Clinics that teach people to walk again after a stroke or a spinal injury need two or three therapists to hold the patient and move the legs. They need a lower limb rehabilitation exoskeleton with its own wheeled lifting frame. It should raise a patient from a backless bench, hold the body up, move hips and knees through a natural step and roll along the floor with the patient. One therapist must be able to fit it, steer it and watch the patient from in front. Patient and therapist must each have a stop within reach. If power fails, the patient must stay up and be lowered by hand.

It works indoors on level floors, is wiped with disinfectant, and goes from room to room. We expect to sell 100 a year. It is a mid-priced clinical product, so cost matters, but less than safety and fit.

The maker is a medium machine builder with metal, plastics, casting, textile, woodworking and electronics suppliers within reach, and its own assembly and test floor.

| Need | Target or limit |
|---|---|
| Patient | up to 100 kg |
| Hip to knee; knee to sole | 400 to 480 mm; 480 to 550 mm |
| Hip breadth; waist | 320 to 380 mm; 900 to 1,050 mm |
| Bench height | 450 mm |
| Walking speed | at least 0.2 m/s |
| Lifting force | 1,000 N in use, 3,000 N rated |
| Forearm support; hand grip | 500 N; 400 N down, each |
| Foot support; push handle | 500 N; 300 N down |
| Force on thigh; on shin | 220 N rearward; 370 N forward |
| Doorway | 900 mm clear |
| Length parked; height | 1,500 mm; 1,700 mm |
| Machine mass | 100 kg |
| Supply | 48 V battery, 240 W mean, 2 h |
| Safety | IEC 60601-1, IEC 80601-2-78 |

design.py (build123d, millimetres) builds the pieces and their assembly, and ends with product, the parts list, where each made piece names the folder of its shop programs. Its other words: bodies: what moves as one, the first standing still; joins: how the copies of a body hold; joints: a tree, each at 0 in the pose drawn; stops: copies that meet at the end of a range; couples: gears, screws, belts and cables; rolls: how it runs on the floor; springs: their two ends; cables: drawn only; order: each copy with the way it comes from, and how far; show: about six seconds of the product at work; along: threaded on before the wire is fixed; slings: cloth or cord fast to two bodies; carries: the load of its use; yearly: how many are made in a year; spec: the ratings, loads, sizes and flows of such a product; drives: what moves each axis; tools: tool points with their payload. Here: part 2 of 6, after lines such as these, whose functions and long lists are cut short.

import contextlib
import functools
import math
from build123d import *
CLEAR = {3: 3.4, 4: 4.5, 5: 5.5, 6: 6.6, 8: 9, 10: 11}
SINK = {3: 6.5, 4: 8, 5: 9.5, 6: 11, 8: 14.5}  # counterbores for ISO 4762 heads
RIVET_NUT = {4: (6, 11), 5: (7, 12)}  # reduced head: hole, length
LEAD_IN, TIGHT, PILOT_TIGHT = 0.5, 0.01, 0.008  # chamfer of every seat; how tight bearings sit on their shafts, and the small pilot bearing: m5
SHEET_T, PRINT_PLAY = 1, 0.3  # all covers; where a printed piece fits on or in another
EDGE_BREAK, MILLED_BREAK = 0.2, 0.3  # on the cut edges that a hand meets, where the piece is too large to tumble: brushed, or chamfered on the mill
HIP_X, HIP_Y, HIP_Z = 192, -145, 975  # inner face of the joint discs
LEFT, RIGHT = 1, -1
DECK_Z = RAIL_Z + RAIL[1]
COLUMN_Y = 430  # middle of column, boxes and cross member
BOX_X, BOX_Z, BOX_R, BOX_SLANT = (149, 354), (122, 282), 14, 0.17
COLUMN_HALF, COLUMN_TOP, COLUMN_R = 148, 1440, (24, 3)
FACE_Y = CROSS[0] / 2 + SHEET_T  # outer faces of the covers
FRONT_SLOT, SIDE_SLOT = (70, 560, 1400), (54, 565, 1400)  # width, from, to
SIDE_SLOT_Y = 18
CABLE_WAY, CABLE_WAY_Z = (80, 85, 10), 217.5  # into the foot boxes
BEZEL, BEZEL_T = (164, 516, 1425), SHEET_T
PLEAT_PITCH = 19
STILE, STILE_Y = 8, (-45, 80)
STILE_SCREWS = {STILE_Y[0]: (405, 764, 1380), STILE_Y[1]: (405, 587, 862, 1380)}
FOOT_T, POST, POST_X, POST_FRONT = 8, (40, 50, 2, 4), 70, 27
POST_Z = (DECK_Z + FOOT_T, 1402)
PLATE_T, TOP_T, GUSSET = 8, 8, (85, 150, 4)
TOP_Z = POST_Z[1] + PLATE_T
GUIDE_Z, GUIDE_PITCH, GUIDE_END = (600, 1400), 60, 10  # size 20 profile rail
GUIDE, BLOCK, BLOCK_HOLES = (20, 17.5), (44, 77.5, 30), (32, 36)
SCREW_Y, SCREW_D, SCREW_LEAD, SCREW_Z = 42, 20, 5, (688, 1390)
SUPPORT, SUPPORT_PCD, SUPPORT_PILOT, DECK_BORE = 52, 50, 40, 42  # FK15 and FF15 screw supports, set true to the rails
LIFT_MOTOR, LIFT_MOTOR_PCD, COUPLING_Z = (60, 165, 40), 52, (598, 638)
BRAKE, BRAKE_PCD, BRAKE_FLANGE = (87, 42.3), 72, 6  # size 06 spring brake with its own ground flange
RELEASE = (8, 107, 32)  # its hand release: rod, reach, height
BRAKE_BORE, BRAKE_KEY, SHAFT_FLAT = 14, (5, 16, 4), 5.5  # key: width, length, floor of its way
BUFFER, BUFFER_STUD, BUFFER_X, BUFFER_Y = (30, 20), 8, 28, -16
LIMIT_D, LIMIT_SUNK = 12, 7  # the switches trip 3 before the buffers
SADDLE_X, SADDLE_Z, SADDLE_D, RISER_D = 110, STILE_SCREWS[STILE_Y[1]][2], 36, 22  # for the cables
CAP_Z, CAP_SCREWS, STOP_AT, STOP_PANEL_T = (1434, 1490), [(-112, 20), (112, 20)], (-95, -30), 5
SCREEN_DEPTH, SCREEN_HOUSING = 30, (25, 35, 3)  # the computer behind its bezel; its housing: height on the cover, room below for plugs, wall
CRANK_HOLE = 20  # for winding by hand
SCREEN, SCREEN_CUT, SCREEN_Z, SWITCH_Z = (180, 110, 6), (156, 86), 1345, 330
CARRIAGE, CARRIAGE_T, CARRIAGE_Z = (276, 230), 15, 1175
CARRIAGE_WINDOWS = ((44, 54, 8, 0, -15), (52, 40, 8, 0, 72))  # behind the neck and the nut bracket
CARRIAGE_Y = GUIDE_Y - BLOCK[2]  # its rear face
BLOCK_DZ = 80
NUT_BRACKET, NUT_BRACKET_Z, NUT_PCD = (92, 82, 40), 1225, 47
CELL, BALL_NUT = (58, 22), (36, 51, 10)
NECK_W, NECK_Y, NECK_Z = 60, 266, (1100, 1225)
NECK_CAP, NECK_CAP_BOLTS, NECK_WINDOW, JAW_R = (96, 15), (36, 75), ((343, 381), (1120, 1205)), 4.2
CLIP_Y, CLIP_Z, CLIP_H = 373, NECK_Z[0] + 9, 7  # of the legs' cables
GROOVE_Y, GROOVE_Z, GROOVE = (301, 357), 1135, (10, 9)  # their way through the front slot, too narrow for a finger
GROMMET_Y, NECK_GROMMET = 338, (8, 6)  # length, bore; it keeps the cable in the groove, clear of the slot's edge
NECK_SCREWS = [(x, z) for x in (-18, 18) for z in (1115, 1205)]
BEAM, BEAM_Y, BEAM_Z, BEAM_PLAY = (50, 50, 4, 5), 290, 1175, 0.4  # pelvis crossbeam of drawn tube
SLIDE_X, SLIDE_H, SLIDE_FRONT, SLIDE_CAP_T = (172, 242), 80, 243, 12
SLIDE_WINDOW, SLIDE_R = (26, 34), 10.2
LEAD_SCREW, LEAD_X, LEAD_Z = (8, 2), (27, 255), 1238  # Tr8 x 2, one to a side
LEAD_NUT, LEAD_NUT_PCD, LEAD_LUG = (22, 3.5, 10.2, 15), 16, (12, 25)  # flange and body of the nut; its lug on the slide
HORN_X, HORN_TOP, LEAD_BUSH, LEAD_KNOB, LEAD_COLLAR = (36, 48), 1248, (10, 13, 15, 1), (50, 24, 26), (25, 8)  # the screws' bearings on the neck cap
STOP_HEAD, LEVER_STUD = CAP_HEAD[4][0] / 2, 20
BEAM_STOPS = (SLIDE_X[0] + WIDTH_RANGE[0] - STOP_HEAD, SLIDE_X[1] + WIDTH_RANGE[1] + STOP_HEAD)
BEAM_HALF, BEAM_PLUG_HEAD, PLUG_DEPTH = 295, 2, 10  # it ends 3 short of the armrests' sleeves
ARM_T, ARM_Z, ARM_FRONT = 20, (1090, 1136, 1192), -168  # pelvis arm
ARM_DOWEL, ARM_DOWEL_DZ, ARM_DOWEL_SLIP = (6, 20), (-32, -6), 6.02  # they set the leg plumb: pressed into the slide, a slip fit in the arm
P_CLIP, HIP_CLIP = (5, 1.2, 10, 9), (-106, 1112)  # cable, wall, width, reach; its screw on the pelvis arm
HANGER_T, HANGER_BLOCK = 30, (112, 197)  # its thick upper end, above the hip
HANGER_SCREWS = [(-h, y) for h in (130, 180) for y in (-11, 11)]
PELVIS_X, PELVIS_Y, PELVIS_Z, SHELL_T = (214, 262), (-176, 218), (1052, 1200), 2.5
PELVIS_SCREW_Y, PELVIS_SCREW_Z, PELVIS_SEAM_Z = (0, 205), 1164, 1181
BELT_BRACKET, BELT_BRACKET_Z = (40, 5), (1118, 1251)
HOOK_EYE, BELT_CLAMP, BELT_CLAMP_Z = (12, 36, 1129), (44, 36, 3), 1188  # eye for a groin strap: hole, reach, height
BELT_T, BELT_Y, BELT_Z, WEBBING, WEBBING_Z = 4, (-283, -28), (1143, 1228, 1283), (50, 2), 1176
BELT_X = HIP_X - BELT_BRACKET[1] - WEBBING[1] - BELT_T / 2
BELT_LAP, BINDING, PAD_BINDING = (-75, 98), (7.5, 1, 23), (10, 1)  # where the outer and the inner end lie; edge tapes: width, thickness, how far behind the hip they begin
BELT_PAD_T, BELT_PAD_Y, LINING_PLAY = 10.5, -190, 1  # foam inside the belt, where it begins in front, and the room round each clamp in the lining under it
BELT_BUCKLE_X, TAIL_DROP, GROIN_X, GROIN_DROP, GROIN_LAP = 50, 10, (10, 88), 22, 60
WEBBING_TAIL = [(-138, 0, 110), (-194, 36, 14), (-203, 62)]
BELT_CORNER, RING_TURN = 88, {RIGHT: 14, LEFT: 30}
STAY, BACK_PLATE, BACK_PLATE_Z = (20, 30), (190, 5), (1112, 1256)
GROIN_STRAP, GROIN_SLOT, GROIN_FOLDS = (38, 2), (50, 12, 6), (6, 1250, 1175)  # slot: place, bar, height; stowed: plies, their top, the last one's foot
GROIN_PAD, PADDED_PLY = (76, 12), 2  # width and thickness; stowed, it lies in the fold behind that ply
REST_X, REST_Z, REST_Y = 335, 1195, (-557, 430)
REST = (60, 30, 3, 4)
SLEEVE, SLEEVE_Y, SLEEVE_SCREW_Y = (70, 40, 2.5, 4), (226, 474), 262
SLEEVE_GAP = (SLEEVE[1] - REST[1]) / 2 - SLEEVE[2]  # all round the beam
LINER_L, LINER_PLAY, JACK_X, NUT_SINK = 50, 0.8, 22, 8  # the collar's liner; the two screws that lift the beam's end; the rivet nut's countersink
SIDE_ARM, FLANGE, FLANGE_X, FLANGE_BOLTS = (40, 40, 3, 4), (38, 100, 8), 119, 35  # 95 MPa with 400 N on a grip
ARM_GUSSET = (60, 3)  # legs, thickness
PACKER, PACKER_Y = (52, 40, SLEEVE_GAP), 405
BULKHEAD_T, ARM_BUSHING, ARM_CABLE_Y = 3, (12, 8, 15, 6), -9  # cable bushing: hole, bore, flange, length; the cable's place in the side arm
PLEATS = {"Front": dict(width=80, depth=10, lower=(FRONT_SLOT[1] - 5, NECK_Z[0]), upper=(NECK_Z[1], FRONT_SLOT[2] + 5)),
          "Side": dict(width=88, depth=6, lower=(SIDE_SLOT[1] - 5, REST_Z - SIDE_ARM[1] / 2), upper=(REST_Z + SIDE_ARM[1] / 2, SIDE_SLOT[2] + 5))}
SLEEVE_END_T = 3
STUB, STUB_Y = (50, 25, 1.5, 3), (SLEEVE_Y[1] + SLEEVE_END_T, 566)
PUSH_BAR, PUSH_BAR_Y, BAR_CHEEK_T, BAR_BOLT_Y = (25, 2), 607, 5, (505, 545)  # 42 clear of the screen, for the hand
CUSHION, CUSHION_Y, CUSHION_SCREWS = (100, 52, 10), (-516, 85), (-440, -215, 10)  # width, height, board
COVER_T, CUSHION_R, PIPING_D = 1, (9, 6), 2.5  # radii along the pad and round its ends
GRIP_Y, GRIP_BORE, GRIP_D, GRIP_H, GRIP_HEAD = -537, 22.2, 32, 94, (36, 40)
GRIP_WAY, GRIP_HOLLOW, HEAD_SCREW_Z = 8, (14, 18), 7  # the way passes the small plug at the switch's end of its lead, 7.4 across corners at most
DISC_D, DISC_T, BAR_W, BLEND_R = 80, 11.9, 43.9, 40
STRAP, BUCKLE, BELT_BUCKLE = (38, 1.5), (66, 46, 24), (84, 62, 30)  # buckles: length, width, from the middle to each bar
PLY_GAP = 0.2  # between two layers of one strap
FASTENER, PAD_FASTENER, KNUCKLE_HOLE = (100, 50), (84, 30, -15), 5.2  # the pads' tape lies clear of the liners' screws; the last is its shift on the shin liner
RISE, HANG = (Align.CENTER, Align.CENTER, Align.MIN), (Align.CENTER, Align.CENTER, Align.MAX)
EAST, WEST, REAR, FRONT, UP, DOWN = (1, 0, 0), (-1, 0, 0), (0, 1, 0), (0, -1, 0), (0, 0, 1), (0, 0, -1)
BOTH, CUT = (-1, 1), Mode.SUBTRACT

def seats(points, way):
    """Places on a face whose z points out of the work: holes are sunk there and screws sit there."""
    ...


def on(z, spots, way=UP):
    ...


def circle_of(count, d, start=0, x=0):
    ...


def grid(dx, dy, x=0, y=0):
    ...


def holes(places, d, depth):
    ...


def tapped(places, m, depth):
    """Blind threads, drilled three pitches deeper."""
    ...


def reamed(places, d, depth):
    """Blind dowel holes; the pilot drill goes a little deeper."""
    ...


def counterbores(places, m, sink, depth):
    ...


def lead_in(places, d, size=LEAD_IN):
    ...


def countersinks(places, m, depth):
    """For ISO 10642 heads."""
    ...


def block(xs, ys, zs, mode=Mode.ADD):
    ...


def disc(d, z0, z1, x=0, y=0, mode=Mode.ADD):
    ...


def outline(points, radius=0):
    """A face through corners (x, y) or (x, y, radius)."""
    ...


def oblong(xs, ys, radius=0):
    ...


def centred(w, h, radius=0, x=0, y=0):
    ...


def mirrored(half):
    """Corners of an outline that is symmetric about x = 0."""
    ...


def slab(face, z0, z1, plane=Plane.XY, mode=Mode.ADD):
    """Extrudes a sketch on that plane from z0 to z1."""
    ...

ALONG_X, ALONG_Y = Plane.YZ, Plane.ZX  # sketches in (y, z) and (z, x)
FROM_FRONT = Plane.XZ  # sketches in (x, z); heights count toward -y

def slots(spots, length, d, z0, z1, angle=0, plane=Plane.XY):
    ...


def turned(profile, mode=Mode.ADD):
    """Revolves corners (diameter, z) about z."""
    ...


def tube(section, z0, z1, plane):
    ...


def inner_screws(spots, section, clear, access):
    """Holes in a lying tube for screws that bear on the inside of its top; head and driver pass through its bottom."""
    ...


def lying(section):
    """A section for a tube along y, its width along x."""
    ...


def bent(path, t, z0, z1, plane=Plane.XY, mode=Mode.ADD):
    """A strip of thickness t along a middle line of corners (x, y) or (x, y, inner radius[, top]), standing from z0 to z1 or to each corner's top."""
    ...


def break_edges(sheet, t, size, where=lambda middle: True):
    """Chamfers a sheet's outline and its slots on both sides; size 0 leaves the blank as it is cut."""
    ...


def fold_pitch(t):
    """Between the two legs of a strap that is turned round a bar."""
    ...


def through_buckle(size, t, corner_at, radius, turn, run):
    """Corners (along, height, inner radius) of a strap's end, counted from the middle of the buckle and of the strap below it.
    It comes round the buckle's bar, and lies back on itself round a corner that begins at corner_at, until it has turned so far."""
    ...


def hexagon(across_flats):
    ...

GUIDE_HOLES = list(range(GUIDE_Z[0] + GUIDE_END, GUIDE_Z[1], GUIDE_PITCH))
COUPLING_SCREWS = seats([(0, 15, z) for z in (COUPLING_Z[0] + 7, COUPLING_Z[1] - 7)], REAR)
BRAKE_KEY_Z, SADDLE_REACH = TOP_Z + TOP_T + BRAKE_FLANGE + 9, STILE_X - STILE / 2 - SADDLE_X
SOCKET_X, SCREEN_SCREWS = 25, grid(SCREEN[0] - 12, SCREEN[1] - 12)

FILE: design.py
def make_cover_stile():
    """Stands between foot plate and top plate; the covers are screwed to its side."""
    with BuildPart() as stile:
        slab(centred(STILE, STILE), POST_Z[0], TOP_Z)
        tapped(on(POST_Z[0], [(0, 0)], DOWN) + on(TOP_Z, [(0, 0)]), 3, 10)
        holes(seats([(STILE / 2, 0, z) for z in sorted({z for row in STILE_SCREWS.values() for z in row})], EAST), 3, STILE)
    return stile.part


def make_cable_saddle():
    """The loops to the carriage hang over its drum, and are tied through its bore; z = 0 is the middle of a front stile."""
    rim, lip = SADDLE_D + 12, -(STILE + PRINT_PLAY) / 2
    with BuildPart() as saddle:
        turned([(24, 5), (rim, 5), (rim, 8), (SADDLE_D, 8), (SADDLE_D, 31), (rim, 31), (rim, 34), (24, 34)])
        block((13, SADDLE_REACH), (-10, 10), (lip - 3, 6))
        block((SADDLE_REACH, SADDLE_REACH + 6), (-10, 10), (lip - 3, lip))
        counterbores(seats([(13, 0, 0)], WEST), 3, SADDLE_REACH - 19, SADDLE_REACH - 13)
    return saddle.part


def make_guide_rail():
    w, h = GUIDE
    with BuildPart() as rail:
        slab(outline(mirrored([(w / 2, 0), (w / 2, -5), (7.3, -8), (7.3, -11), (w / 2, -14), (w / 2, -h)])), *GUIDE_Z)
        counter = seats([(0, -h, z) for z in GUIDE_HOLES], FRONT)
        holes(counter, 6, h)
        holes(counter, 9.5, 8.5)
    return rail.part


def make_guide_block():
    w, long, h = BLOCK
    with BuildPart() as carriage:
        block((-w / 2, w / 2), (-h, -4.6), (-long / 2, long / 2))
        slab(outline(mirrored([(GUIDE[0] / 2 + 0.05, 0), (GUIDE[0] / 2 + 0.05, -5), (7.35, -8), (7.35, -11), (GUIDE[0] / 2 + 0.05, -14), (GUIDE[0] / 2 + 0.05, -GUIDE[1] - 0.05)])), -long / 2, long / 2, mode=CUT)
        holes(seats([(x, -h, z) for x, z in grid(*BLOCK_HOLES)], FRONT), 5, 7)
    return carriage.part


def make_ball_screw():
    low, high = SCREW_Z
    wide, long, floor = BRAKE_KEY
    with BuildPart() as screw:
        disc(SCREW_D, low, high)
        disc(15, low - 44, low)
        disc(12, low - 66, low)
        disc(15 + TIGHT, high, TOP_Z)
        disc(BRAKE_BORE - 0.02, high, TOP_Z + TOP_T + 44)
        slab(hexagon(8), TOP_Z, TOP_Z + TOP_T + 58)  # for winding up by hand
        block((-6, 6), (SHAFT_FLAT, 6), (low - 66, low - 50), CUT)
        slots([(0, BRAKE_KEY_Z)], long - wide, wide, floor, BRAKE_BORE, 90, ALONG_X)
    return screw.part


def make_ball_nut():
    with BuildPart() as nut:
        disc(BALL_NUT[0], -BALL_NUT[1], 0)
        disc(CELL[0], -BALL_NUT[2], 0)
        disc(SCREW_D, -BALL_NUT[1], 0, mode=CUT)
        holes(on(0, circle_of(4, NUT_PCD, 45)), CLEAR[6], BALL_NUT[2])
    return nut.part


def make_load_cell():
    with BuildPart() as cell:
        turned([(24, 0), (CELL[0], 0), (CELL[0], 8), (CELL[0] - 2, 9), (CELL[0] - 2, CELL[1] - 9), (CELL[0], CELL[1] - 8), CELL, (24, CELL[1])])
        holes(on(0, circle_of(4, NUT_PCD, 45), DOWN) + on(CELL[1], circle_of(4, NUT_PCD)), 6, 12)
    return cell.part


def make_support(flange, pilot):
    """FK15 or FF15 housing: the flange stands on z = 0, the pilot reaches to z = pilot."""
    with BuildPart() as housing:
        slab(centred(SUPPORT, SUPPORT, 8), 0, flange)
        disc(SUPPORT_PILOT, min(pilot, 0), max(pilot, flange))
        disc(21.2, min(pilot, 0), max(pilot, flange), mode=CUT)
        holes(on(flange, circle_of(4, SUPPORT_PCD, 45)), CLEAR[5], flange)
        holes(on(max(pilot, flange), circle_of(4, SUPPORT_PCD, 45)), 9.5, max(pilot, flange) - 6)
    return housing.part


def make_coupling():
    low, high = COUPLING_Z
    with BuildPart() as coupling:
        turned([(12, low), (30, low), (30, low + 14), (28, low + 14), (28, high - 14), (30, high - 14), (30, high), (12, high)])
        holes(COUPLING_SCREWS, 4, 15)
    return coupling.part


def make_lift_motor():
    d, long, pilot = LIFT_MOTOR
    with BuildPart() as motor:
        turned([(12.2, 3), (pilot, 3), (pilot, 0), (d, 0), (d, -62), (d - 3, -62), (d - 3, 22 - long), (d - 10, 22 - long), (d - 10, -long), (0, -long), (0, -12), (12.2, -12)])
        holes(on(0, circle_of(4, LIFT_MOTOR_PCD)), 5, 12)
    return motor.part


def make_lift_motor_shaft():
    with BuildPart() as shaft:
        disc(12, -12, 36)
        block((-6, 6), (SHAFT_FLAT, 6), (14, 36), CUT)
    return shaft.part


def make_brake_body():
    """Flange, magnet body and hand release. While the lever is held up the patient sinks, braked by the gear motor."""
    rod, reach, height = RELEASE
    with BuildPart() as body:
        turned([(26, 0), (BRAKE[0], 0), (BRAKE[0], BRAKE_FLANGE), (26, BRAKE_FLANGE)])
        turned([(26, BRAKE_FLANGE + 6.2), (BRAKE[0], BRAKE_FLANGE + 6.2), BRAKE, (26, BRAKE[1])])
        for x, y in circle_of(3, BRAKE_PCD, -90):
            disc(8, 0, BRAKE[1], x, y)
        with Locations(*seats([(0, reach, height)], REAR)):
            Cylinder(rod / 2, reach - BRAKE[0] / 2 + 2, align=HANG)
            Cylinder(7, 30, align=HANG)
        holes(on(BRAKE[1], circle_of(3, BRAKE_PCD, -90)), 4.3, BRAKE[1])
    return body.part


def make_brake_rotor():
    """The keyed hub, with the friction disc that slides on its splines."""
    with BuildPart() as rotor:
        turned([(d, BRAKE_FLANGE + z) for d, z in ((BRAKE_BORE, 0.1), (62, 0.1), (62, 6.1), (24, 6.1), (24, 18), (BRAKE_BORE, 18))])
        block((0, BRAKE_BORE / 2 + 2.3), (-BRAKE_KEY[0] / 2, BRAKE_KEY[0] / 2), (0, BRAKE[1]), CUT)
    return rotor.part


def make_buffer():
    with BuildPart() as buffer:
        turned([(0, -PLATE_T), (BUFFER_STUD, -PLATE_T), (BUFFER_STUD, 0), (BUFFER[0], 0), (BUFFER[0], BUFFER[1], 1), (0, BUFFER[1])])
    return buffer.part


def make_limit_switch():
    with BuildPart() as switch:
        disc(LIMIT_D, -22, BUFFER[1] - LIMIT_SUNK)
        slab(hexagon(17), 0, 4)
    return switch.part


def cover_openings(y):
    """The half of each side slot that lies in a cover, its screw holes, and the cable way at its foot."""
    slab(oblong((SIDE_SLOT_Y - SIDE_SLOT[0] / 2, SIDE_SLOT_Y + SIDE_SLOT[0] / 2), SIDE_SLOT[1:], 6), -COLUMN_HALF, COLUMN_HALF, ALONG_X, CUT)
    slab(centred(*CABLE_WAY, SIDE_SLOT_Y, CABLE_WAY_Z), -COLUMN_HALF, COLUMN_HALF, ALONG_X, CUT)
    holes(seats([(COLUMN_HALF, y, z) for z in STILE_SCREWS[y]], EAST), CLEAR[3], 2 * COLUMN_HALF)


def make_edge_grommet():
    def way(grow):
        return centred(CABLE_WAY[0] + 2 * grow, CABLE_WAY[1] + 2 * grow, CABLE_WAY[2] + grow)

    with BuildPart() as grommet:
        slab(way(3) - way(-1.5), -SHEET_T - 1.5, 1.5)
        slab(way(4) - way(0), -SHEET_T, 0, mode=CUT)
    return grommet.part


def make_front_cover(edge=EDGE_BREAK):
    x, y = COLUMN_HALF - SHEET_T / 2, SHEET_T / 2 - FACE_Y
    with BuildPart() as cover:
        bent([(-x, SIDE_SLOT_Y - 0.2), (-x, y, COLUMN_R[0]), (x, y, COLUMN_R[0]), (x, SIDE_SLOT_Y - 0.2)], SHEET_T, DECK_Z, COLUMN_TOP)
        block((-115, 115), (-FACE_Y, SHEET_T - FACE_Y), (BOX_Z[0], DECK_Z))
        slab(oblong((-FRONT_SLOT[0] / 2, FRONT_SLOT[0] / 2), FRONT_SLOT[1:], 4), 0, FACE_Y, FROM_FRONT, CUT)
        cover_openings(STILE_Y[0])
        break_edges(cover, SHEET_T, edge)
    return cover.part


def make_rear_cover(edge=EDGE_BREAK):
    x, y = COLUMN_HALF - SHEET_T / 2, FACE_Y - SHEET_T / 2
    with BuildPart() as cover:
        bent([(-x, SIDE_SLOT_Y + 0.2), (-x, y, COLUMN_R[1]), (x, y, COLUMN_R[1]), (x, SIDE_SLOT_Y + 0.2)], SHEET_T, DECK_Z, COLUMN_TOP)
        cover_openings(STILE_Y[1])
        drop = SCREEN_HOUSING[1] - 5
        slab(centred(SCREEN_CUT[0], SCREEN_CUT[1] + drop, 2, 0, SCREEN_Z - drop / 2), -FACE_Y, 0, FROM_FRONT, CUT)
        holes(seats([(x, FACE_Y, z + SCREEN_Z) for x, z in SCREEN_SCREWS], REAR), CLEAR[3], SHEET_T)
        holes(seats([(-SOCKET_X, FACE_Y, SWITCH_Z)], REAR), 22.3, SHEET_T)  # main switch
        holes(seats([(SOCKET_X, FACE_Y, SWITCH_Z)], REAR), 16.2, SHEET_T)  # GX16 charging socket
        break_edges(cover, SHEET_T, edge)
    return cover.part


def make_slot_bezel(edge=EDGE_BREAK):
    with BuildPart() as bezel:
        slab(oblong((-BEZEL[0] / 2, BEZEL[0] / 2), BEZEL[1:], 25), 0, BEZEL_T)
        slab(oblong((-FRONT_SLOT[0] / 2, FRONT_SLOT[0] / 2), FRONT_SLOT[1:], 4), 0, BEZEL_T, mode=CUT)
        break_edges(bezel, BEZEL_T, edge)
    return bezel.part


def make_pleats(slot, end):
    """A pleated slot cover along z, its folds toward +y, with a flat end at top and bottom."""
    width, depth, length = PLEATS[slot]["width"], PLEATS[slot]["depth"], PLEATS[slot][end][1] - PLEATS[slot][end][0]
    folds = round(length / PLEAT_PITCH)
    zigzag = [(depth * (k % 2), 1 + k * (length - 2) / (2 * folds)) for k in range(2 * folds + 1)]
    with BuildPart() as pleats:
        slab(outline([(0, 0), (depth + 1, 0), (depth + 1, 1)] + [(y + 1, z) for y, z in zigzag] + [(depth + 1, length - 1), (depth + 1, length), (0, length)] + zigzag[::-1]), -width / 2, width / 2, ALONG_X)
    return pleats.part


def make_top_cap():
    def plan(grow):
        x, y = COLUMN_HALF + grow, FACE_Y + grow
        return outline([(-x, -y, COLUMN_R[0] + SHEET_T + grow), (x, -y, COLUMN_R[0] + SHEET_T + grow), (x, y, 4 + grow), (-x, y, 4 + grow)])

    low, high = CAP_Z
    with BuildPart() as cap:
        slab(plan(3.2), low, high)
        fillet(cap.edges().group_by(Axis.Z)[-1], 6)
        slab(plan(0.2), low, high - 3, mode=CUT)
        slab(plan(1) - plan(-2), COLUMN_TOP + PRINT_PLAY, COLUMN_TOP + 4)  # a blow on the stop button lands this ledge on the covers
        disc(80, high - STOP_PANEL_T, high - 1, *STOP_AT)
        for x, y in CAP_SCREWS:
            disc(14, TOP_Z + TOP_T, high - 1, x, y)
        holes(on(high, CAP_SCREWS), CLEAR[4], high - TOP_Z)
        holes(on(high, CAP_SCREWS), 8.5, high - TOP_Z - TOP_T - 6)
        holes(on(high, [STOP_AT]), 22.3, STOP_PANEL_T)
        holes(on(high, [(0, SCREW_Y)]), CRANK_HOLE, 3)
        slots([(low, 0)], 2 * (TOP_Z + TOP_T + RELEASE[2] + 8 - low), RELEASE[0] + 2, FACE_Y - 5, FACE_Y + 5, 0, ALONG_Y)  # for the brake's lever
    return cap.part


def make_panel_unit(profile):
    """A round bought unit in a panel hole: the panel's face is z = 0."""
    with BuildPart() as unit:
        turned(profile)
    return unit.part


def make_screen_housing():
    """Stands the computer off the rear cover, so that its back is 9 clear of the posts; its screws pass through the four pillars."""
    high, drop, t = SCREEN_HOUSING
    w, h = SCREEN[0] + 2 * t, SCREEN[1] + 2 * t + drop
    with BuildPart() as housing:
        slab(centred(w, h, 9, 0, -drop / 2), 0, high)
        fillet(housing.edges().group_by(Axis.Z)[-1], 2)
        slab(centred(w - 2 * t, h - 2 * t, 9 - t, 0, -drop / 2), 0, high - t, mode=CUT)
        for x, y in SCREEN_SCREWS:
            slab(centred(13, 13, 3, x + math.copysign(1, x), y), 0, high - t)
        slab(centred(*SCREEN_CUT, 2), 0, high, mode=CUT)
        holes(on(high, SCREEN_SCREWS), CLEAR[3], high)
        slots([(high / 2 - 1, x) for x in range(-60, 61, 12)], 10, 4, -(h + drop) / 2, t - (h + drop) / 2, 0, ALONG_Y)  # vents
    return housing.part


def make_panel_computer():
    with BuildPart() as computer:
        slab(centred(*SCREEN[:2], 6), 0, SCREEN[2])
        slab(centred(SCREEN_CUT[0] - 1, SCREEN_CUT[1] - 1, 2), -SCREEN_DEPTH, 0)
        slab(centred(*SCREEN_CUT), SCREEN[2] - 0.5, SCREEN[2], mode=CUT)
        holes(on(0, SCREEN_SCREWS, DOWN), 3, SCREEN[2] - 0.8)
    return computer.part


# ================================================================ carriage and pelvis
BLOCK_SPOTS = grid(2 * POST_X, 2 * BLOCK_DZ)
BLOCK_BOLTS = [spot for x, z in BLOCK_SPOTS for spot in grid(*BLOCK_HOLES, x, z)]
NUT_BRACKET_BOLTS = grid(NUT_BRACKET[0] - 16, NUT_BRACKET[2] - 14, 0, NUT_BRACKET_Z + NUT_BRACKET[2] / 2 - CARRIAGE_Z)
ARM_BOLTS = grid(2 * FLANGE_X, 2 * FLANGE_BOLTS, 0, REST_Z - CARRIAGE_Z)
NECK_REAR = COLUMN_Y + CARRIAGE_Y - CARRIAGE_T
BEAM_BOLTS, STAY_BOLTS = (-16, 16), (NECK_Y + 14, NECK_Y + 54)
SLIDE_W, SLIDE_MID = SLIDE_X[1] - SLIDE_X[0], sum(SLIDE_X) / 2
JAW = (BEAM[1] + BEAM_PLAY) / 2
SLIDE_REAR = BEAM_Y + JAW
CAP_BOLTS = grid(SLIDE_W - 20, SLIDE_H - 15)
ARM_BOLT_X, ARM_BOLT_DZ = (SLIDE_W - ARM_T) / 2, (-17, 5)
LEAD_Y, LEAD_NUT_SCREWS = BEAM_Y - (BEAM[0] + NECK_CAP[1]) / 2, circle_of(4, LEAD_NUT_PCD, 45)
KNOB_X = HORN_X[1] + LEAD_BUSH[3] + 0.1
KNOB_SCREW, LEAD_FLAT = seats([(LEAD_KNOB[1] / 2, 0, 7)], EAST), 3
STAY_FRONT = BELT_Y[1] + BELT_T / 2 + WEBBING[1] + BACK_PLATE[1]
STAY_SCREWS = [(0, NECK_Z[1] + STAY[1] / 2 + s * 8) for s in BOTH]
BRACKET_SCREWS = [(-155, y) for y in (-11, 11)]
CLAMP_SCREWS = grid(24, 16, 0, BELT_CLAMP_Z)


def make_carriage_plate():
    """Lies on z = 0 with its rear face; y is the height."""
    w, h = CARRIAGE[0] / 2, CARRIAGE[1] / 2
    with BuildPart() as plate:
        slab(outline(mirrored([(100, -h, 8), (100, -78, 12), (w, -45, 8), (w, 72, 8), (100, 85, 12), (100, h, 8)])), 0, CARRIAGE_T)
        for s in BOTH:
            slab(outline([(s * x, y) for x, y in ((38, -50), (98, -50), (98, 50), (50, 50), (38, 38))], 8), 0, CARRIAGE_T, mode=CUT)
        for window in CARRIAGE_WINDOWS:
            slab(centred(*window), 0, CARRIAGE_T, mode=CUT)
        holes(on(CARRIAGE_T, BLOCK_BOLTS), CLEAR[5], CARRIAGE_T)
        holes(on(CARRIAGE_T, NUT_BRACKET_BOLTS), CLEAR[6], CARRIAGE_T)
        holes(on(CARRIAGE_T, [(x, z - CARRIAGE_Z) for x, z in NECK_SCREWS]), CLEAR[8], CARRIAGE_T)
        holes(on(CARRIAGE_T, ARM_BOLTS), 8, CARRIAGE_T)
    return plate.part


def make_nut_bracket():
    """About the screw's axis."""
    w, front = NUT_BRACKET[0] / 2, CARRIAGE_Y - SCREW_Y
    with BuildPart() as bracket:
        slab(outline(mirrored([(w, front), (w, front + 24, 10), (32, -6, 10), (32, front + NUT_BRACKET[1], 20)])), 0, NUT_BRACKET[2])
        holes(on(NUT_BRACKET[2], [(0, 0)]), 24, NUT_BRACKET[2])
        slab(oblong((-26, 26), (front - 20, front + 17), 8.2), 0, NUT_BRACKET[2], mode=CUT)
        holes(on(NUT_BRACKET[2], circle_of(4, NUT_PCD)), CLEAR[6], NUT_BRACKET[2])
        tapped(seats([(x, front, z + CARRIAGE_Z - NUT_BRACKET_Z) for x, z in NUT_BRACKET_BOLTS], FRONT), 6, 12)
    return bracket.part

def make_neck(corner=JAW_R):
    """Its cap clamps the crossbeam against the whole back of the jaws, which takes the 510 N m of patient and legs."""
    low, high = NECK_Z
    back = BEAM_Y + BEAM[0] / 2
    with BuildPart() as neck:
        slab(outline([(NECK_REAR, low), (NECK_REAR, high), (NECK_Y, high, 1), (NECK_Y, BEAM_Z + JAW, 1), (back, BEAM_Z + JAW, corner), (back, BEAM_Z - JAW, corner),
                      (NECK_Y, BEAM_Z - JAW, 1), (NECK_Y, BEAM_Z - NECK_CAP[0] / 2, 1), (back + 10, low, 20)]), -NECK_W / 2, NECK_W / 2, ALONG_X)
        slab(oblong(*NECK_WINDOW, 10), -NECK_W / 2, NECK_W / 2, ALONG_X, CUT)
        for s in BOTH:
            slots([(sum(GROOVE_Y) / 2, GROOVE_Z)], GROOVE_Y[1] - GROOVE_Y[0], GROOVE[0], s * (NECK_W / 2 - GROOVE[1]), s * NECK_W / 2, 0, ALONG_X)
        tapped(seats([(x, NECK_REAR, z) for x, z in NECK_SCREWS], REAR), 8, 17)
        tapped(seats([(x, NECK_Y, z) for x, z in grid(*NECK_CAP_BOLTS, 0, BEAM_Z)], FRONT), 8, 17)
        tapped(seats([(x, back, BEAM_Z) for x in BEAM_BOLTS], FRONT), 8, 18)
        tapped(on(high, [(0, y) for y in STAY_BOLTS]), 6, 12)
    return neck.part


def make_neck_cap():
    """Its two horns are the bearings of the width screws."""
    half, high, top, (inside, outside) = NECK_W / 2, NECK_CAP[0] / 2, HORN_TOP - BEAM_Z, HORN_X
    with BuildPart() as cap:
        slab(outline(mirrored([(half, -high, 4), (half, high - 22, 8), (outside, high - 4, 8), (outside, top, 2), (inside, top, 2), (inside, high, 2)])), 0, NECK_CAP[1])
        holes(on(NECK_CAP[1], grid(*NECK_CAP_BOLTS)), CLEAR[8], NECK_CAP[1])
        for s in BOTH:
            holes(seats([(s * outside, LEAD_Z - BEAM_Z, NECK_CAP[1] / 2)], (s, 0, 0)), LEAD_BUSH[0], outside - inside)
    return cap.part


def make_neck_grommet():
    """It lies on the groove's floor, z = 0, and the cable runs along x."""
    long, bore = NECK_GROMMET
    with BuildPart() as grommet:
        slab(centred(long, GROOVE[0]), 0, GROOVE[1])
        holes(seats([(long / 2, 0, GROOVE[1] / 2)], EAST), bore, long)
    return grommet.part


def make_flanged_bush(bore, size):
    """The flange stands on z = 0."""
    outer, long, flange, t = size
    with BuildPart() as bush:
        turned([(bore + 0.05, t), (flange, t), (flange, 0), (outer, 0), (outer, t - long), (bore + 0.05, t - long)])
    return bush.part


def make_lead_screw():
    """Along z, which counts from the middle of the machine; 0.5 N m on it moves a hanging leg."""
    with BuildPart() as screw:
        disc(LEAD_SCREW[0], *LEAD_X)
        block((LEAD_FLAT, LEAD_SCREW[0]), (-LEAD_SCREW[0], LEAD_SCREW[0]), (KNOB_X + 3, KNOB_X + 11), CUT)
    return screw.part


def make_lead_nut():
    flange, t, body, long = LEAD_NUT
    with BuildPart() as nut:
        turned([(LEAD_SCREW[0] + 0.1, t), (flange, t), (flange, 0), (body, 0), (body, t - long), (LEAD_SCREW[0] + 0.1, t - long)])
        holes(on(t, LEAD_NUT_SCREWS), 3.5, t)
    return nut.part


def make_width_knob():
    d, hub, long = LEAD_KNOB
    with BuildPart() as knob:
        turned([(LEAD_SCREW[0], 0), (hub, 0), (hub, long / 2), (d, long / 2, 2), (d, long, 3), (LEAD_SCREW[0], long)])
        with Locations((0, 0, long)), PolarLocations(d / 2 + 3, 7):
            Cylinder(7, long / 2, align=HANG, mode=CUT)
        holes(KNOB_SCREW, 4, hub / 2)
    return knob.part


def make_cable_clip():
    with BuildPart() as clip:
        slab(centred(16, 16, 2), 0, 2)
        slab(outline([(0, -5), (0, 5), (CLIP_H + 5, 5, 4), (CLIP_H + 5, -5, 4)]), -5, 5, ALONG_Y)
        holes(seats([(0, 5, CLIP_H)], REAR), 6, 10)
    return clip.part


def make_crossbeam():
    with BuildPart() as beam:
        tube(BEAM, -BEAM_HALF, BEAM_HALF, ALONG_X)
        holes(seats([(x, -BEAM[0] / 2, 0) for x in BEAM_BOLTS], FRONT), SINK[8], BEAM[2])  # the heads pass here
        holes(seats([(x, BEAM[0] / 2, 0) for x in BEAM_BOLTS], REAR), CLEAR[8], BEAM[2])
        holes(on(BEAM[1] / 2, [(s * x, 0) for s in BOTH for x in BEAM_STOPS]), 4, BEAM[2])
    return beam.part


def make_width_slide():
    """About the crossbeam's axis; the pelvis arm is dowelled and bolted on its front, at the outer side, and the lug takes the lead screw's nut."""
    front, rear, lug, top = SLIDE_FRONT - BEAM_Y, SLIDE_REAR - BEAM_Y, LEAD_LUG[0] / 2, LEAD_Z - BEAM_Z + LEAD_LUG[1] / 2
    axis = (LEAD_Y - BEAM_Y, LEAD_Z - BEAM_Z)
    with BuildPart() as slide:
        block((-SLIDE_W / 2, SLIDE_W / 2), (front, rear), (-SLIDE_H / 2, SLIDE_H / 2))
        slab(outline([(z, x, *r) for x, z, *r in mirrored([(SLIDE_W / 2, 0), (SLIDE_W / 2, SLIDE_H / 2), (lug, SLIDE_H / 2, SLIDE_R), (lug, top, 1)])]), front, axis[0] + LEAD_LUG[1] / 2, ALONG_Y)
        block((-SLIDE_W / 2, SLIDE_W / 2), (-JAW, rear), (-JAW, JAW), CUT)
        slab(centred(*SLIDE_WINDOW[::-1], SLIDE_R), front, 0, ALONG_Y, CUT)
        counterbores(seats([(s * ARM_BOLT_X, -JAW, z) for s in BOTH for z in ARM_BOLT_DZ], REAR), 8, 9, -JAW - front)
        reamed(seats([(s * ARM_BOLT_X, front, z) for s in BOTH for z in ARM_DOWEL_DZ], FRONT), ARM_DOWEL[0], ARM_DOWEL[1] / 2 - 0.5)
        tapped(seats([(x, rear, z) for x, z in CAP_BOLTS], REAR), 6, 15)
        holes(seats([(lug, *axis)], EAST), LEAD_NUT[2] + 0.3, 2 * lug)
        holes(seats([(lug, axis[0] + y, axis[1] + z) for y, z in LEAD_NUT_SCREWS], EAST), 3, 2 * lug)
    return slide.part


def make_slide_cap():
    with BuildPart() as cap:
        slab(centred(SLIDE_W, SLIDE_H, 4), 0, SLIDE_CAP_T)
        holes(on(SLIDE_CAP_T, CAP_BOLTS), CLEAR[6], SLIDE_CAP_T)
        holes(on(SLIDE_CAP_T, [(0, 0)]), 8, SLIDE_CAP_T)
    return cap.part


def make_clamp_lever():
    with BuildPart() as lever:
        turned([(0, -LEVER_STUD), (7, -LEVER_STUD), (8, 0.5 - LEVER_STUD), (8, 0), (13.5, 0), (13.5, 6.5), (17.5, 6.5), (16, 31), (0, 31)])
        slab(outline([(0, 18), (63, 38, 2), (62, 45, 2), (0, 31)]), -5, 5, FROM_FRONT)
    return lever.part


def make_pelvis_arm(edge=EDGE_BREAK):
    """Lies about x = 0, in the heights and depths of the product; its rear end is milled square."""
    low, waist, high = ARM_Z
    with BuildPart() as arm:
        slab(outline([(ARM_FRONT, low, 6), (ARM_FRONT + 55, low, 20), (-30, waist, 60), (SLIDE_FRONT, waist), (SLIDE_FRONT, high), (ARM_FRONT, high, 6)]), -ARM_T / 2, ARM_T / 2, ALONG_X)
        for span in ((-110, -14), (14, 96), (110, 180)):  # windows
            slab(oblong(span, (waist + 14, high - 14), 10), -ARM_T / 2, ARM_T / 2, ALONG_X, CUT)
        if edge:
            chamfer(arm.faces().filter_by(Axis.X).edges(), edge)
        holes(seats([(ARM_T / 2, HIP_Y + y, HIP_Z - x) for x, y in HANGER_SCREWS], EAST), 8, ARM_T)
        holes(seats([(ARM_T / 2, y, PELVIS_SCREW_Z) for y in PELVIS_SCREW_Y] + [(ARM_T / 2, *HIP_CLIP)], EAST), 4, ARM_T)
        holes(seats([(0, SLIDE_FRONT, BEAM_Z + z) for z in ARM_DOWEL_DZ], REAR), ARM_DOWEL_SLIP, ARM_DOWEL[1] / 2 + 2)
        tapped(seats([(0, SLIDE_FRONT, BEAM_Z + z) for z in ARM_BOLT_DZ], REAR), 8, 20)
    return arm.part


def make_pelvis_cover(side):
    (x0, x1), (y0, y1), (z0, z1), t = PELVIS_X, PELVIS_Y, PELVIS_Z, SHELL_T
    arm_face = SLIDE_X[1] - ARM_T
    with BuildPart() as cover:
        slab(outline([(x0, y0), (x1, y0, 12), (x1, y1), (x0, y1)]), z0, z1)
        fillet(cover.edges().group_by(Axis.Z)[-1].filter_by(lambda e: e.center().X > x0 + 1 and e.center().Y < y1 - 1), 5)
        slab(outline([(x0 + t, y0 + t), (x1 - t, y0 + t, 9.5), (x1 - t, y1), (x0 + t, y1)]), z0, z1 - t - 1, mode=CUT)
        slab(oblong((x0, x1 + 1), (y0 - 1, y1)) - outline([(x0 + 0.6, y0 + 0.6), (x1 - 0.6, y0 + 0.6, 11.4), (x1 - 0.6, y1), (x0 + 0.6, y1)]), PELVIS_SEAM_Z, PELVIS_SEAM_Z + 1, mode=CUT)  # seam
        slab(outline([(-50, z0), (50, z0 + 26, 40), (110, z0 + 66, 40), (y1, z0 + 72), (y1, z0)]), x0, x1, ALONG_X, CUT)
        slab(outline([(-78, z0), (-78, ARM_Z[1], 25), (y1, ARM_Z[1]), (y1, z0)]), x1 - 2 * t, x1, ALONG_X, CUT)
        block((x0, HIP_X + HANGER_T + 4), (y0, HIP_Y + BAR_W / 2 + 12), (z0, HIP_Z + HANGER_BLOCK[1] + 4), CUT)  # the hanger shows here
        with Locations(*seats([(x0 + 1, y, PELVIS_SCREW_Z) for y in PELVIS_SCREW_Y], EAST)):
            Cylinder(7, arm_face - x0 - 1, align=RISE)
        counterbores(seats([(x0, y, PELVIS_SCREW_Z) for y in PELVIS_SCREW_Y], WEST), 4, 3, arm_face - x0)
    return cover.part if side == LEFT else mirror(cover.part, Plane.YZ)


def make_pelvis_cover_left():
    return make_pelvis_cover(LEFT)


def make_pelvis_cover_right():
    return make_pelvis_cover(RIGHT)


def make_belt_bracket():
    """x points forward and y up; it is turned over for the other side."""
    (w, t), (low, high), (eye, reach, z) = BELT_BRACKET, BELT_BRACKET_Z, HOOK_EYE
    with BuildPart() as bracket:
        slab(outline([(-w / 2, low, 4), (reach + 11, low, 10), (reach + 11, 2 * z - low, 10), (w / 2, 2 * z - low, 2), (w / 2, high, 4), (-w / 2, high, 4)]), -t / 2, t / 2)
        holes(on(t / 2, [(y, HIP_Z - x) for x, y in BRACKET_SCREWS]), CLEAR[5], t)
        holes(on(t / 2, CLAMP_SCREWS), 4, t)
        holes(on(t / 2, [(reach, z)]), eye, t)
        slots([(0, high - 26)], 30, 5, -t / 2, t / 2, 90)
    return bracket.part


def make_belt_clamp():
    """Squeezes belt and webbing on a bracket or on the back plate."""
    w, h, t = BELT_CLAMP
    with BuildPart() as clamp:
        slab(centred(w, h, 6, 0, BELT_CLAMP_Z), 0, t)
        countersinks(on(t, CLAMP_SCREWS), 4, t)
    return clamp.part


def make_back_stay():
    wide, high = STAY
    with BuildPart() as stay:
        slab(centred(high, wide, 0, high / 2), STAY_FRONT, STAY_BOLTS[1] + 10, ALONG_Y)
        holes(on(high, [(0, y) for y in STAY_BOLTS]), CLEAR[6], high)
        holes(seats([(wide / 2, y, high / 2) for y in range(20, STAY_BOLTS[0] - 40, 24)], EAST), 16, wide)
        tapped(seats([(x, STAY_FRONT, z - NECK_Z[1]) for x, z in STAY_SCREWS], FRONT), 6, 17)
        chamfer(stay.faces().filter_by(Axis.X).edges(), EDGE_BREAK)
    return stay.part


def make_back_plate():
    """y is the height. The groin straps are sewn round the two bars at its foot."""
    (w, t), (low, high), (x, bar, slot) = BACK_PLATE, BACK_PLATE_Z, GROIN_SLOT
    with BuildPart() as plate:
        slab(outline(mirrored([(x + 32, low, 10), (w / 2, low + 50, 20), (w / 2, high - 40, 20), (25, high, 10)])), 0, t)
        for s in BOTH:
            slab(centred(GROIN_STRAP[0] + 4, slot, 2, s * x, low + bar + slot / 2), 0, t, mode=CUT)
            slab(centred(46, 62, 12, s * (x + 6), BELT_CLAMP_Z - 8), 0, t, mode=CUT)
        countersinks(on(t, STAY_SCREWS), 6, t)
        holes(on(t, CLAMP_SCREWS), 4, t)
    return plate.part


def groin_ply(k):
    """y of the stowed groin strap's layers; the first is the sewn lap."""
    t = GROIN_STRAP[1]
    return STAY_FRONT + 3 * t + (t + PLY_GAP + (k - 1) * fold_pitch(t)) * bool(k) + (4 * GROIN_PAD[1] - 3 * t) * (k > PADDED_PLY)


GROIN_UNDER = BACK_PLATE_Z[0] - GROIN_STRAP[1] / 2 - 0.3


def make_groin_strap():
    """It runs from the back plate under the crotch to the eye of a belt bracket, and carries half the patient; here it is folded away behind the plate."""
    (w, t), (plies, top, foot), low = GROIN_STRAP, GROIN_FOLDS, BACK_PLATE_Z[0]
    over, under, front = low + GROIN_SLOT[1] + t / 2 + 0.3, GROIN_UNDER, STAY_FRONT - BACK_PLATE[1] - t / 2
    path = [(groin_ply(0), over + GROIN_LAP), (groin_ply(0), over, t), (front, over, t), (front, under, t), (groin_ply(1), under, t)]
    for k in range(1, plies + 1):
        z = foot if k == plies else top if k % 2 else under
        radius = 2 * GROIN_PAD[1] if k == PADDED_PLY else t
        path += [(groin_ply(k), z, radius), (groin_ply(k + 1), z, radius)]
    with BuildPart() as strap:
        bent(path + [(groin_ply(plies + 1), foot + GROIN_LAP)], t, -w / 2, w / 2, ALONG_X)
    return strap.part


def make_groin_pad():
    """Bonded to the 270 of the strap that the patient sits in."""
    w, t = GROIN_PAD
    inset, top = (GROIN_STRAP[1] + t) / 2, GROIN_FOLDS[1] - 8
    front, rear, low = groin_ply(PADDED_PLY) + inset, groin_ply(PADDED_PLY + 1) - inset, GROIN_UNDER + inset
    with BuildPart() as pad:
        bent([(front, top), (front, low, t), (rear, low, t), (rear, top)], t, -w / 2, w / 2, ALONG_X)
    return pad.part


def make_snap_hook():
    """Hangs toward -y from the bar that the strap is adjusted round."""
    half = GROIN_STRAP[0] / 2
    with BuildPart() as hook:
        slab(outline(mirrored([(13, -68, 12), (13, -26, 6), (half + 6, -14, 5), (half + 6, 6, 4)])), -2.5, 2.5)
        slab(centred(2 * half + 2, 7, 1, 0, -3.5) + centred(15, 36, 7, 0, -44), -2.5, 2.5, mode=CUT)
        block((8, 13), (-50.5, -50), (-2.5, 2.5), CUT)  # tip of the sprung gate
    return hook.part


def belt_path(grow, t, ends, lap=BELT_T + PLY_GAP):
    """Middle line of the waist belt or of a layer on it, with the belt's upper edge; the right half lies so far inside the left, and slides under it."""
    x, front, rear = BELT_X + grow, BELT_Y[0] - grow, BELT_Y[1] + grow
    cut, more = 58 + grow * 0.586, grow + (BELT_T - t) / 2
    *round_the_back, (_, _, corner, top) = mirrored([(x, front, BELT_CORNER - BELT_T / 2 + more, BELT_Z[1]), (x, rear - cut, 50 + more, BELT_Z[2] - 8), (x - cut, rear, 50 + more, BELT_Z[2])])
    return [(ends[0], front, 0, top), *round_the_back, (-x, front + lap, corner, top), (ends[1], front + lap, 0, top)]


def belt_screw_holes():
    holes(seats([(HIP_X, HIP_Y + y, z) for y, z in CLAMP_SCREWS], EAST), CLEAR[4], 2 * HIP_X)
    holes(seats([(x, STAY_FRONT, z) for x, z in CLAMP_SCREWS], REAR), CLEAR[4], STAY_FRONT - BELT_Y[1] + BELT_T)


def make_waist_belt():
    with BuildPart() as belt:
        bent(belt_path(0, BELT_T, BELT_LAP), BELT_T, BELT_Z[0], BELT_Z[1])
        belt_screw_holes()
    return belt.part


def padding(depth, t):
    """A layer so deep inside the belt, from one hip round the back to the other, up to the edge tape."""
    _, (x, *_), *back, _, _ = belt_path(-depth - (BELT_T + t) / 2, t, BELT_LAP)
    path = [(x, BELT_PAD_Y, 0, BELT_Z[1]), *back, (-x, BELT_PAD_Y, 0, BELT_Z[1])]
    bent([(*p[:3], p[3] - BINDING[0] - 1) for p in path], t, BELT_Z[0], BELT_Z[1])


def make_belt_lining():
    """Firm foam, as thick as the three clamps, which lie flush in its windows."""
    w, h, t = BELT_CLAMP
    w, h = w + LINING_PLAY, h + LINING_PLAY
    with BuildPart() as lining:
        padding(0, t)
        slab(centred(w, h, 6, HIP_Y, BELT_CLAMP_Z), -HIP_X, HIP_X, ALONG_X, CUT)
        slab(centred(h, w, 6, BELT_CLAMP_Z), HIP_Y, STAY_FRONT, ALONG_Y, CUT)
    return lining.part


def make_belt_fastener():
    """Hook tape, drawn closed: one half is bonded to the lining, the other to the pad, which comes off for washing. It ends behind the hip brackets, which move with the width."""
    with BuildPart() as tape:
        padding(BELT_CLAMP[2], STRAP[1])
        block((-HIP_X, HIP_X), (HIP_Y + BINDING[2], BELT_Y[1]), (BELT_CLAMP_Z - FASTENER[1] / 2, BELT_CLAMP_Z + FASTENER[1] / 2), Mode.INTERSECT)
    return tape.part


def make_belt_pad():
    """Covers lining, clamps and screw heads, so that no metal bears on hips or spine."""
    with BuildPart() as pad:
        padding(BELT_CLAMP[2] + STRAP[1], BELT_PAD_T)
    return pad.part


def binding_path(face):
    return belt_path(face * (BELT_T + BINDING[1]) / 2, BINDING[1], (BELT_LAP[0], BELT_LAP[0] - 5))


def front_binding(end, corner):
    """From an end of the belt round a front corner."""
    w, t, _ = BINDING
    with BuildPart() as tape:
        bent([end[:2], corner[:3], (corner[0], BELT_Y[0] + BELT_CORNER + 8)], t, 0, w)
    return tape.part


def make_front_binding():
    return front_binding(*binding_path(1)[:2])


def make_corner_binding():
    return front_binding(*binding_path(1)[:-3:-1])


def back_path(face):
    """Round the back, from one bracket to the other."""
    _, (x, *_), *back, _, _ = binding_path(face)
    return [(x, HIP_Y + BINDING[2], 0, BELT_Z[2] - 16), *back, (-x, HIP_Y + BINDING[2], 0, BELT_Z[2] - 16)]


def upper_binding(path):
    w, t, _ = BINDING
    with BuildPart() as tape:
        bent(path, t, BELT_Z[0], BELT_Z[1])
        bent([(*p[:3], p[3] - w) for p in path], t, BELT_Z[0], BELT_Z[1], mode=CUT)
    return tape.part


def make_upper_binding():
    return upper_binding(back_path(1))


def make_inner_binding():
    return upper_binding(back_path(-1))


def make_lower_binding():
    with BuildPart() as tape:
        bent([p[:3] for p in back_path(1)], BINDING[1], BELT_Z[0], BELT_Z[0] + BINDING[0])
    return tape.part


def tail_rivet():
    """Near the tip of the webbing's tail, so that it can't run back through the buckle."""
    (x0, y0, _), (x1, y1) = WEBBING_TAIL[1:]
    way = Vector(x1 - x0, y1 - y0).normalized()
    out, at = Vector(-way.Y, way.X), Vector(x1, y1 + BELT_Y[0] - (BELT_T + WEBBING[1]) / 2 - fold_pitch(WEBBING[1])) - way * 8
    drop = (BELT_BUCKLE_X - BELT_BUCKLE[0] / 2 - at.X) * math.tan(math.radians(TAIL_DROP))
    return Plane(at + out * WEBBING[1] / 2 + Vector(0, 0, WEBBING_Z - drop - WEBBING[0] / 2 + 9), z_dir=out).location


def make_belt_webbing():
    """One length: its left end is sewn back round one bar of the buckle; the right end is pulled through round the other, for waists of 800 to 1200."""
    w, t = WEBBING
    grow, high, low = (BELT_T + t) / 2, fold_pitch(t), WEBBING_Z - w / 2
    front, bar, leaves = BELT_Y[0] - grow, BELT_BUCKLE_X - BELT_BUCKLE[2] + high / 2, BELT_BUCKLE_X - BELT_BUCKLE[0] / 2
    fixed_end = [(BELT_BUCKLE_X + a, front - h, *r) for a, h, *r in through_buckle(BELT_BUCKLE, t, BELT_X - BELT_CORNER - BELT_BUCKLE_X, BELT_CORNER + grow, 58, 3)]
    round_the_belt = [p[:3] for p in belt_path(grow, t, (0, 0), 0)[1:-1]]
    far = 2 * HIP_X
    drop = far * math.tan(math.radians(TAIL_DROP))
    with BuildPart() as webbing:
        bent([(leaves, front - high)] + [(x, front - high + y, *r) for x, y, *r in WEBBING_TAIL], t, low - drop, low + w)
        slab(outline([(leaves, low), (leaves, low + w), (leaves - far, low + w - drop), (leaves - far, low - drop)]), 0, far, FROM_FRONT, Mode.INTERSECT)
        holes([tail_rivet()], 4.2, t)
        bent(fixed_end[::-1] + round_the_belt + [(bar, front, t), (bar, front - high, t), (leaves, front - high)], t, low, low + w)
        belt_screw_holes()
    return webbing.part


def make_flat_strap(length, width, t):
    with BuildPart() as strap:
        slab(oblong((0, length), (-width / 2, width / 2), 2), 0, t)
    return strap.part


def make_belt_loop():
    return make_flat_strap(26, 15, WEBBING[1])


def make_groin_loop():
    """Sewn to both faces of the belt, with a long lap inside; it hangs along x, round the bar of a frame."""
    t = WEBBING[1]
    outside, inside = -(BELT_T + t) / 2 - BINDING[1], (3 * BELT_T + t) / 2 + PLY_GAP
    with BuildPart() as loop:
        bent([(0, outside), (GROIN_DROP, outside, t), (GROIN_DROP, inside, t), (7 - GROIN_LAP, inside)], t, -7.5, 7.5, FROM_FRONT)
    return loop.part


def make_strap_tail():
    return make_flat_strap(125, *STRAP)


def make_buckle(size, strap):
    """A quick release buckle, closed, over a strap that lies on z = 0 along x; the strap's ends come round its two bars and leave under the end rails."""
    (length, width, bar), (w, t) = size, strap
    floor, high = t, fold_pitch(t) + t  # the end rails bear on the strap
    with BuildPart() as buckle:
        slab(centred(length, width, 6), floor, high + 2.5)
        chamfer(buckle.edges().group_by(Axis.Z)[-1], 1)
        slab(centred(2 * (bar - 3.5 * t) - 5, width - 5), floor + 2, high, mode=CUT)  # the socket for the prongs
        for s in BOTH:
            slab(oblong((s * (bar - 3.5 * t), s * (length / 2 - 3)), (-w / 2 - 0.5, w / 2 + 0.5)), floor, high + 2.5, mode=CUT)
            block((s * bar, s * length), (-w / 2 - 0.5, w / 2 + 0.5), (floor, high), CUT)
            with Locations(*seats([(s * bar, 0, (fold_pitch(t) + t) / 2)], REAR)):
                Cylinder(1.5 * t + PLY_GAP / 2, w + 2)
            disc(width / 2, floor, high + 2.5, 0, s * (0.75 * width - 5), CUT)
        block((length / 8, length / 8 + 0.8), (-width / 2, width / 2), (high, high + 2.5), CUT)
    return buckle.part


def make_triangle_ring():
    with BuildPart() as eye:
        slab(outline([(0, -15), (0, 15), (-32, 0)], 4) - outline([(-4, -8.7), (-4, 8.7), (-22.6, 0)], 1), 0, 3)
    return eye.part


def make_webbing_keeper():
    with BuildPart() as keeper:
        slab(centred(62, 22, 3) - centred(52, 10, 2), 0, 4)
    return keeper.part


def make_groin_buckle():
    """The groin straps' loose tails are tucked through these two frames, which carry no load."""
    with BuildPart() as frame:
        slab(centred(34, 56, 5, 17) - centred(28, 44, 3, 17), 0, 4)
    return frame.part


# ================================================================ armrests
SIDE_ARM_Y = COLUMN_Y + CARRIAGE_Y + FLANGE[2] + SIDE_ARM[0] / 2
SIDE_ARM_X = (FLANGE_X - FLANGE[0] / 2 + BULKHEAD_T, REST_X - SLEEVE[0] / 2)
RIB_X = FLANGE_X + FLANGE[0] / 2 - BULKHEAD_T / 2
JACK_SPOTS = [(s * JACK_X, PACKER_Y) for s in BOTH]
STUB_Z = REST_Z - REST[1] / 2 + STUB[1] / 2
GRIP_SCREWS, GRIP_FLANGE = [(s * 7.5, 0) for s in BOTH], (36, 3)
CUSHION_L = CUSHION_Y[1] - CUSHION_Y[0]


def make_arm_flange():
    with BuildPart() as flange:
        slab(centred(*FLANGE[:2], 5), 0, FLANGE[2])
        holes(on(FLANGE[2], [(0, s * FLANGE_BOLTS) for s in BOTH]), CLEAR[8], FLANGE[2])
    return flange.part


def make_side_arm():
    with BuildPart() as arm:
        tube(SIDE_ARM, *SIDE_ARM_X, ALONG_X)
    return arm.part


def arm_rib():
    """Across the side arm, with x toward the rear; it stands on the whole height of the flange."""
    front, high, (deep, tall) = -SIDE_ARM[0] / 2, FLANGE[1] / 2 - 5, (size / 2 + 6 for size in SIDE_ARM[:2])
    return outline([(front, -high), (front + 5, -high), (deep, -tall, 4), (deep, tall, 4), (front + 5, high), (front, high)])


def make_side_arm_bulkhead():
    """Closes the side arm's inner end; with the rib it leads the armrest's twist past the flange's bolts."""
    with BuildPart() as plate:
        slab(arm_rib(), -BULKHEAD_T / 2, BULKHEAD_T / 2)
        holes(on(BULKHEAD_T / 2, [(ARM_CABLE_Y, 0)]), ARM_BUSHING[0], BULKHEAD_T)
    return plate.part


def make_side_arm_rib():
    deep, tall, _, corner = SIDE_ARM
    with BuildPart() as rib:
        slab(arm_rib() - oblong((-deep, deep / 2), (-tall / 2, tall / 2), corner), -BULKHEAD_T / 2, BULKHEAD_T / 2)
    return rib.part


def make_side_arm_gusset():
    """One flush with the tops of side arm and sleeve, one with their undersides: they lead the armrest's moment past the sleeve's wall."""
    leg, t = ARM_GUSSET
    with BuildPart() as gusset:
        slab(outline([(5, 0), (leg, 0), (leg, 3), (3, leg), (0, leg), (0, 5)]), -t / 2, t / 2)
    return gusset.part


def make_arm_sleeve(side):
    with BuildPart() as sleeve:
        tube(lying(SLEEVE), *SLEEVE_Y, ALONG_Y)
        holes(on(-SLEEVE[1] / 2, [(0, SLEEVE_SCREW_Y)], DOWN), CLEAR[5], SLEEVE[2])
        holes(on(-SLEEVE[1] / 2, JACK_SPOTS, DOWN), CLEAR[5], SLEEVE[2])
        holes(seats([(-side * SLEEVE[0] / 2, SIDE_ARM_Y + ARM_CABLE_Y, 0)], (-side, 0, 0)), ARM_BUSHING[0], SLEEVE[2])
    return sleeve.part


def make_arm_sleeve_right():
    return make_arm_sleeve(RIGHT)


def make_arm_sleeve_left():
    return make_arm_sleeve(LEFT)


def make_arm_bushing():
    hole, bore, flange, length = ARM_BUSHING
    return make_panel_unit([(bore, -length), (hole - 1, -length), (hole + 0.06, 1.5 - length), (hole + 0.06, 0), (flange, 0), (flange, 1.5), (bore, 1.5)])


def make_sleeve_collar():
    """The beam lies on the floor of its liner, which has play above and at the sides, in the sleeve and round the beam."""
    (w, h, wall, corner), play = SLEEVE, LINER_PLAY
    with BuildPart() as collar:
        slab(centred(h + 5, w + 5, 5), -4, 8, ALONG_Y)
        slab(centred(h + play, w + play, corner), 0, 8, ALONG_Y, CUT)
        slab(centred(h - 2 * wall - play, w - 2 * wall - play, 2.5, -play / 2), 0, LINER_L, ALONG_Y)
        slab(centred(REST[1] + play, REST[0] + play, REST[3], play / 2), -4, LINER_L, ALONG_Y, CUT)
        holes(on(-REST[1] / 2, [(0, SLEEVE_SCREW_Y - SLEEVE_Y[0])]), CLEAR[5] + play, SLEEVE_GAP)
    return collar.part


def make_sleeve_end():
    """Closes the sleeve and carries the handle stub."""
    with BuildPart() as plate:
        slab(centred(SLEEVE[0] - 1, SLEEVE[1] - 1, SLEEVE[3]), 0, SLEEVE_END_T)
    return plate.part


def make_handle_stub():
    with BuildPart() as stub:
        tube(lying(STUB), *STUB_Y, ALONG_Y)
        holes(seats([(-STUB[0] / 2, y, 0) for y in BAR_BOLT_Y], WEST), RIVET_NUT[5][0], STUB[2])
    return stub.part


def make_bar_cheek():
    with BuildPart() as cheek:
        slab(oblong((BAR_BOLT_Y[0] - 10, PUSH_BAR_Y + 16), (-16, 16), 12), -BAR_CHEEK_T / 2, BAR_CHEEK_T / 2, ALONG_X)
        holes(seats([(BAR_CHEEK_T / 2, y, 0) for y in BAR_BOLT_Y], EAST), CLEAR[5], BAR_CHEEK_T)
    return cheek.part


def make_beam_packer():
    """The beam goes in with 2.5 of room under its rear end. Two set screws then lift that until the packer bears on the sleeve's roof, which takes the load on the armrest."""
    with BuildPart() as packer:
        slab(centred(*PACKER[:2], 3), 0, PACKER[2])
    return packer.part


def make_push_bar():
    half = REST_X - STUB[0] / 2 - BAR_CHEEK_T
    with BuildPart() as bar:
        with BuildSketch(Plane.YZ):
            Circle(PUSH_BAR[0] / 2)
            Circle(PUSH_BAR[0] / 2 - PUSH_BAR[1], mode=CUT)
        extrude(amount=half, both=True)
    return bar.part


def make_arm_beam():
    with BuildPart() as beam:
        tube(lying(REST), *REST_Y, ALONG_Y)
        nut = on(-REST[1] / 2, [(0, SLEEVE_SCREW_Y)], DOWN)
        holes(nut, RIVET_NUT[5][0], REST[2])
        lead_in(nut, RIVET_NUT[5][0], (NUT_SINK - RIVET_NUT[5][0]) / 2)  # its head lies flush
        inner_screws([(0, y) for y in CUSHION_SCREWS] + [(x, GRIP_Y) for x, _ in GRIP_SCREWS], REST, CLEAR[4], 9)
        holes(on(REST[1] / 2, [(0, GRIP_Y)]), GRIP_WAY, REST[2])
    return beam.part


def make_tube_plug(section, head=4):
    w, h, wall, corner = section
    with BuildPart() as plug:
        slab(centred(w, h, corner), 0, head)
        chamfer(plug.edges().group_by(Axis.Z)[-1], 1)
        slab(centred(w - 2 * wall, h - 2 * wall, 1.5) - centred(w - 2 * wall - 4, h - 2 * wall - 4), -PLUG_DEPTH, 0)
    return plug.part


def cushion_section(inset, bottom):
    """Across the pad, in (z, x): upright sides and a crowned top."""
    w, h = CUSHION[0] / 2 - inset, CUSHION[1] - inset
    return outline([(z, x, *r) for x, z, *r in mirrored([(w, bottom), (w, h - 6, CUSHION_R[0] - inset), (w / 2, h, 80 - inset)])])


def make_pad_board():
    with BuildPart() as board:
        slab(centred(CUSHION[0] - 2 * COVER_T, CUSHION_L - 2 * COVER_T, 5), 0, CUSHION[2])
        holes(on(CUSHION[2], [(0, y - sum(CUSHION_Y) / 2) for y in CUSHION_SCREWS]), 3, CUSHION[2])
    return board.part


def make_pad_foam():
    with BuildPart() as foam:
        slab(cushion_section(COVER_T, CUSHION[2]), COVER_T - CUSHION_L / 2, CUSHION_L / 2 - COVER_T, ALONG_Y)
    return foam.part


def pad_shape(inset, bottom):
    with BuildPart() as pad:
        slab(cushion_section(inset, bottom), inset - CUSHION_L / 2, CUSHION_L / 2 - inset, ALONG_Y)
        fillet(pad.edges().filter_by(lambda e: abs(e.center().Y) > 1 and e.center().Z > 1), CUSHION_R[1] - inset)
    return pad.part


def make_pad_cover():
    with BuildPart() as cover:
        add(pad_shape(0, 0))
        add(pad_shape(COVER_T, -1), mode=CUT)
    return cover.part


def piping_inset(radius):
    """How far the middle of a piping cord lies inside the corner that is rounded so."""
    return radius - (radius + PIPING_D / 2 - 0.2) * math.sqrt(0.5)

def make_end_piping():
    """In the seam round one end of the pad."""
    edges = cushion_section(piping_inset(CUSHION_R[1]), 0).edges().filter_by(lambda e: e.center().X > 1)
    seam = ALONG_Y * Wire(edges)
    with BuildPart() as cord:
        sweep(Plane(seam @ 0, z_dir=seam % 0) * Face(Wire.make_circle(PIPING_D / 2)), seam)
    return cord.part
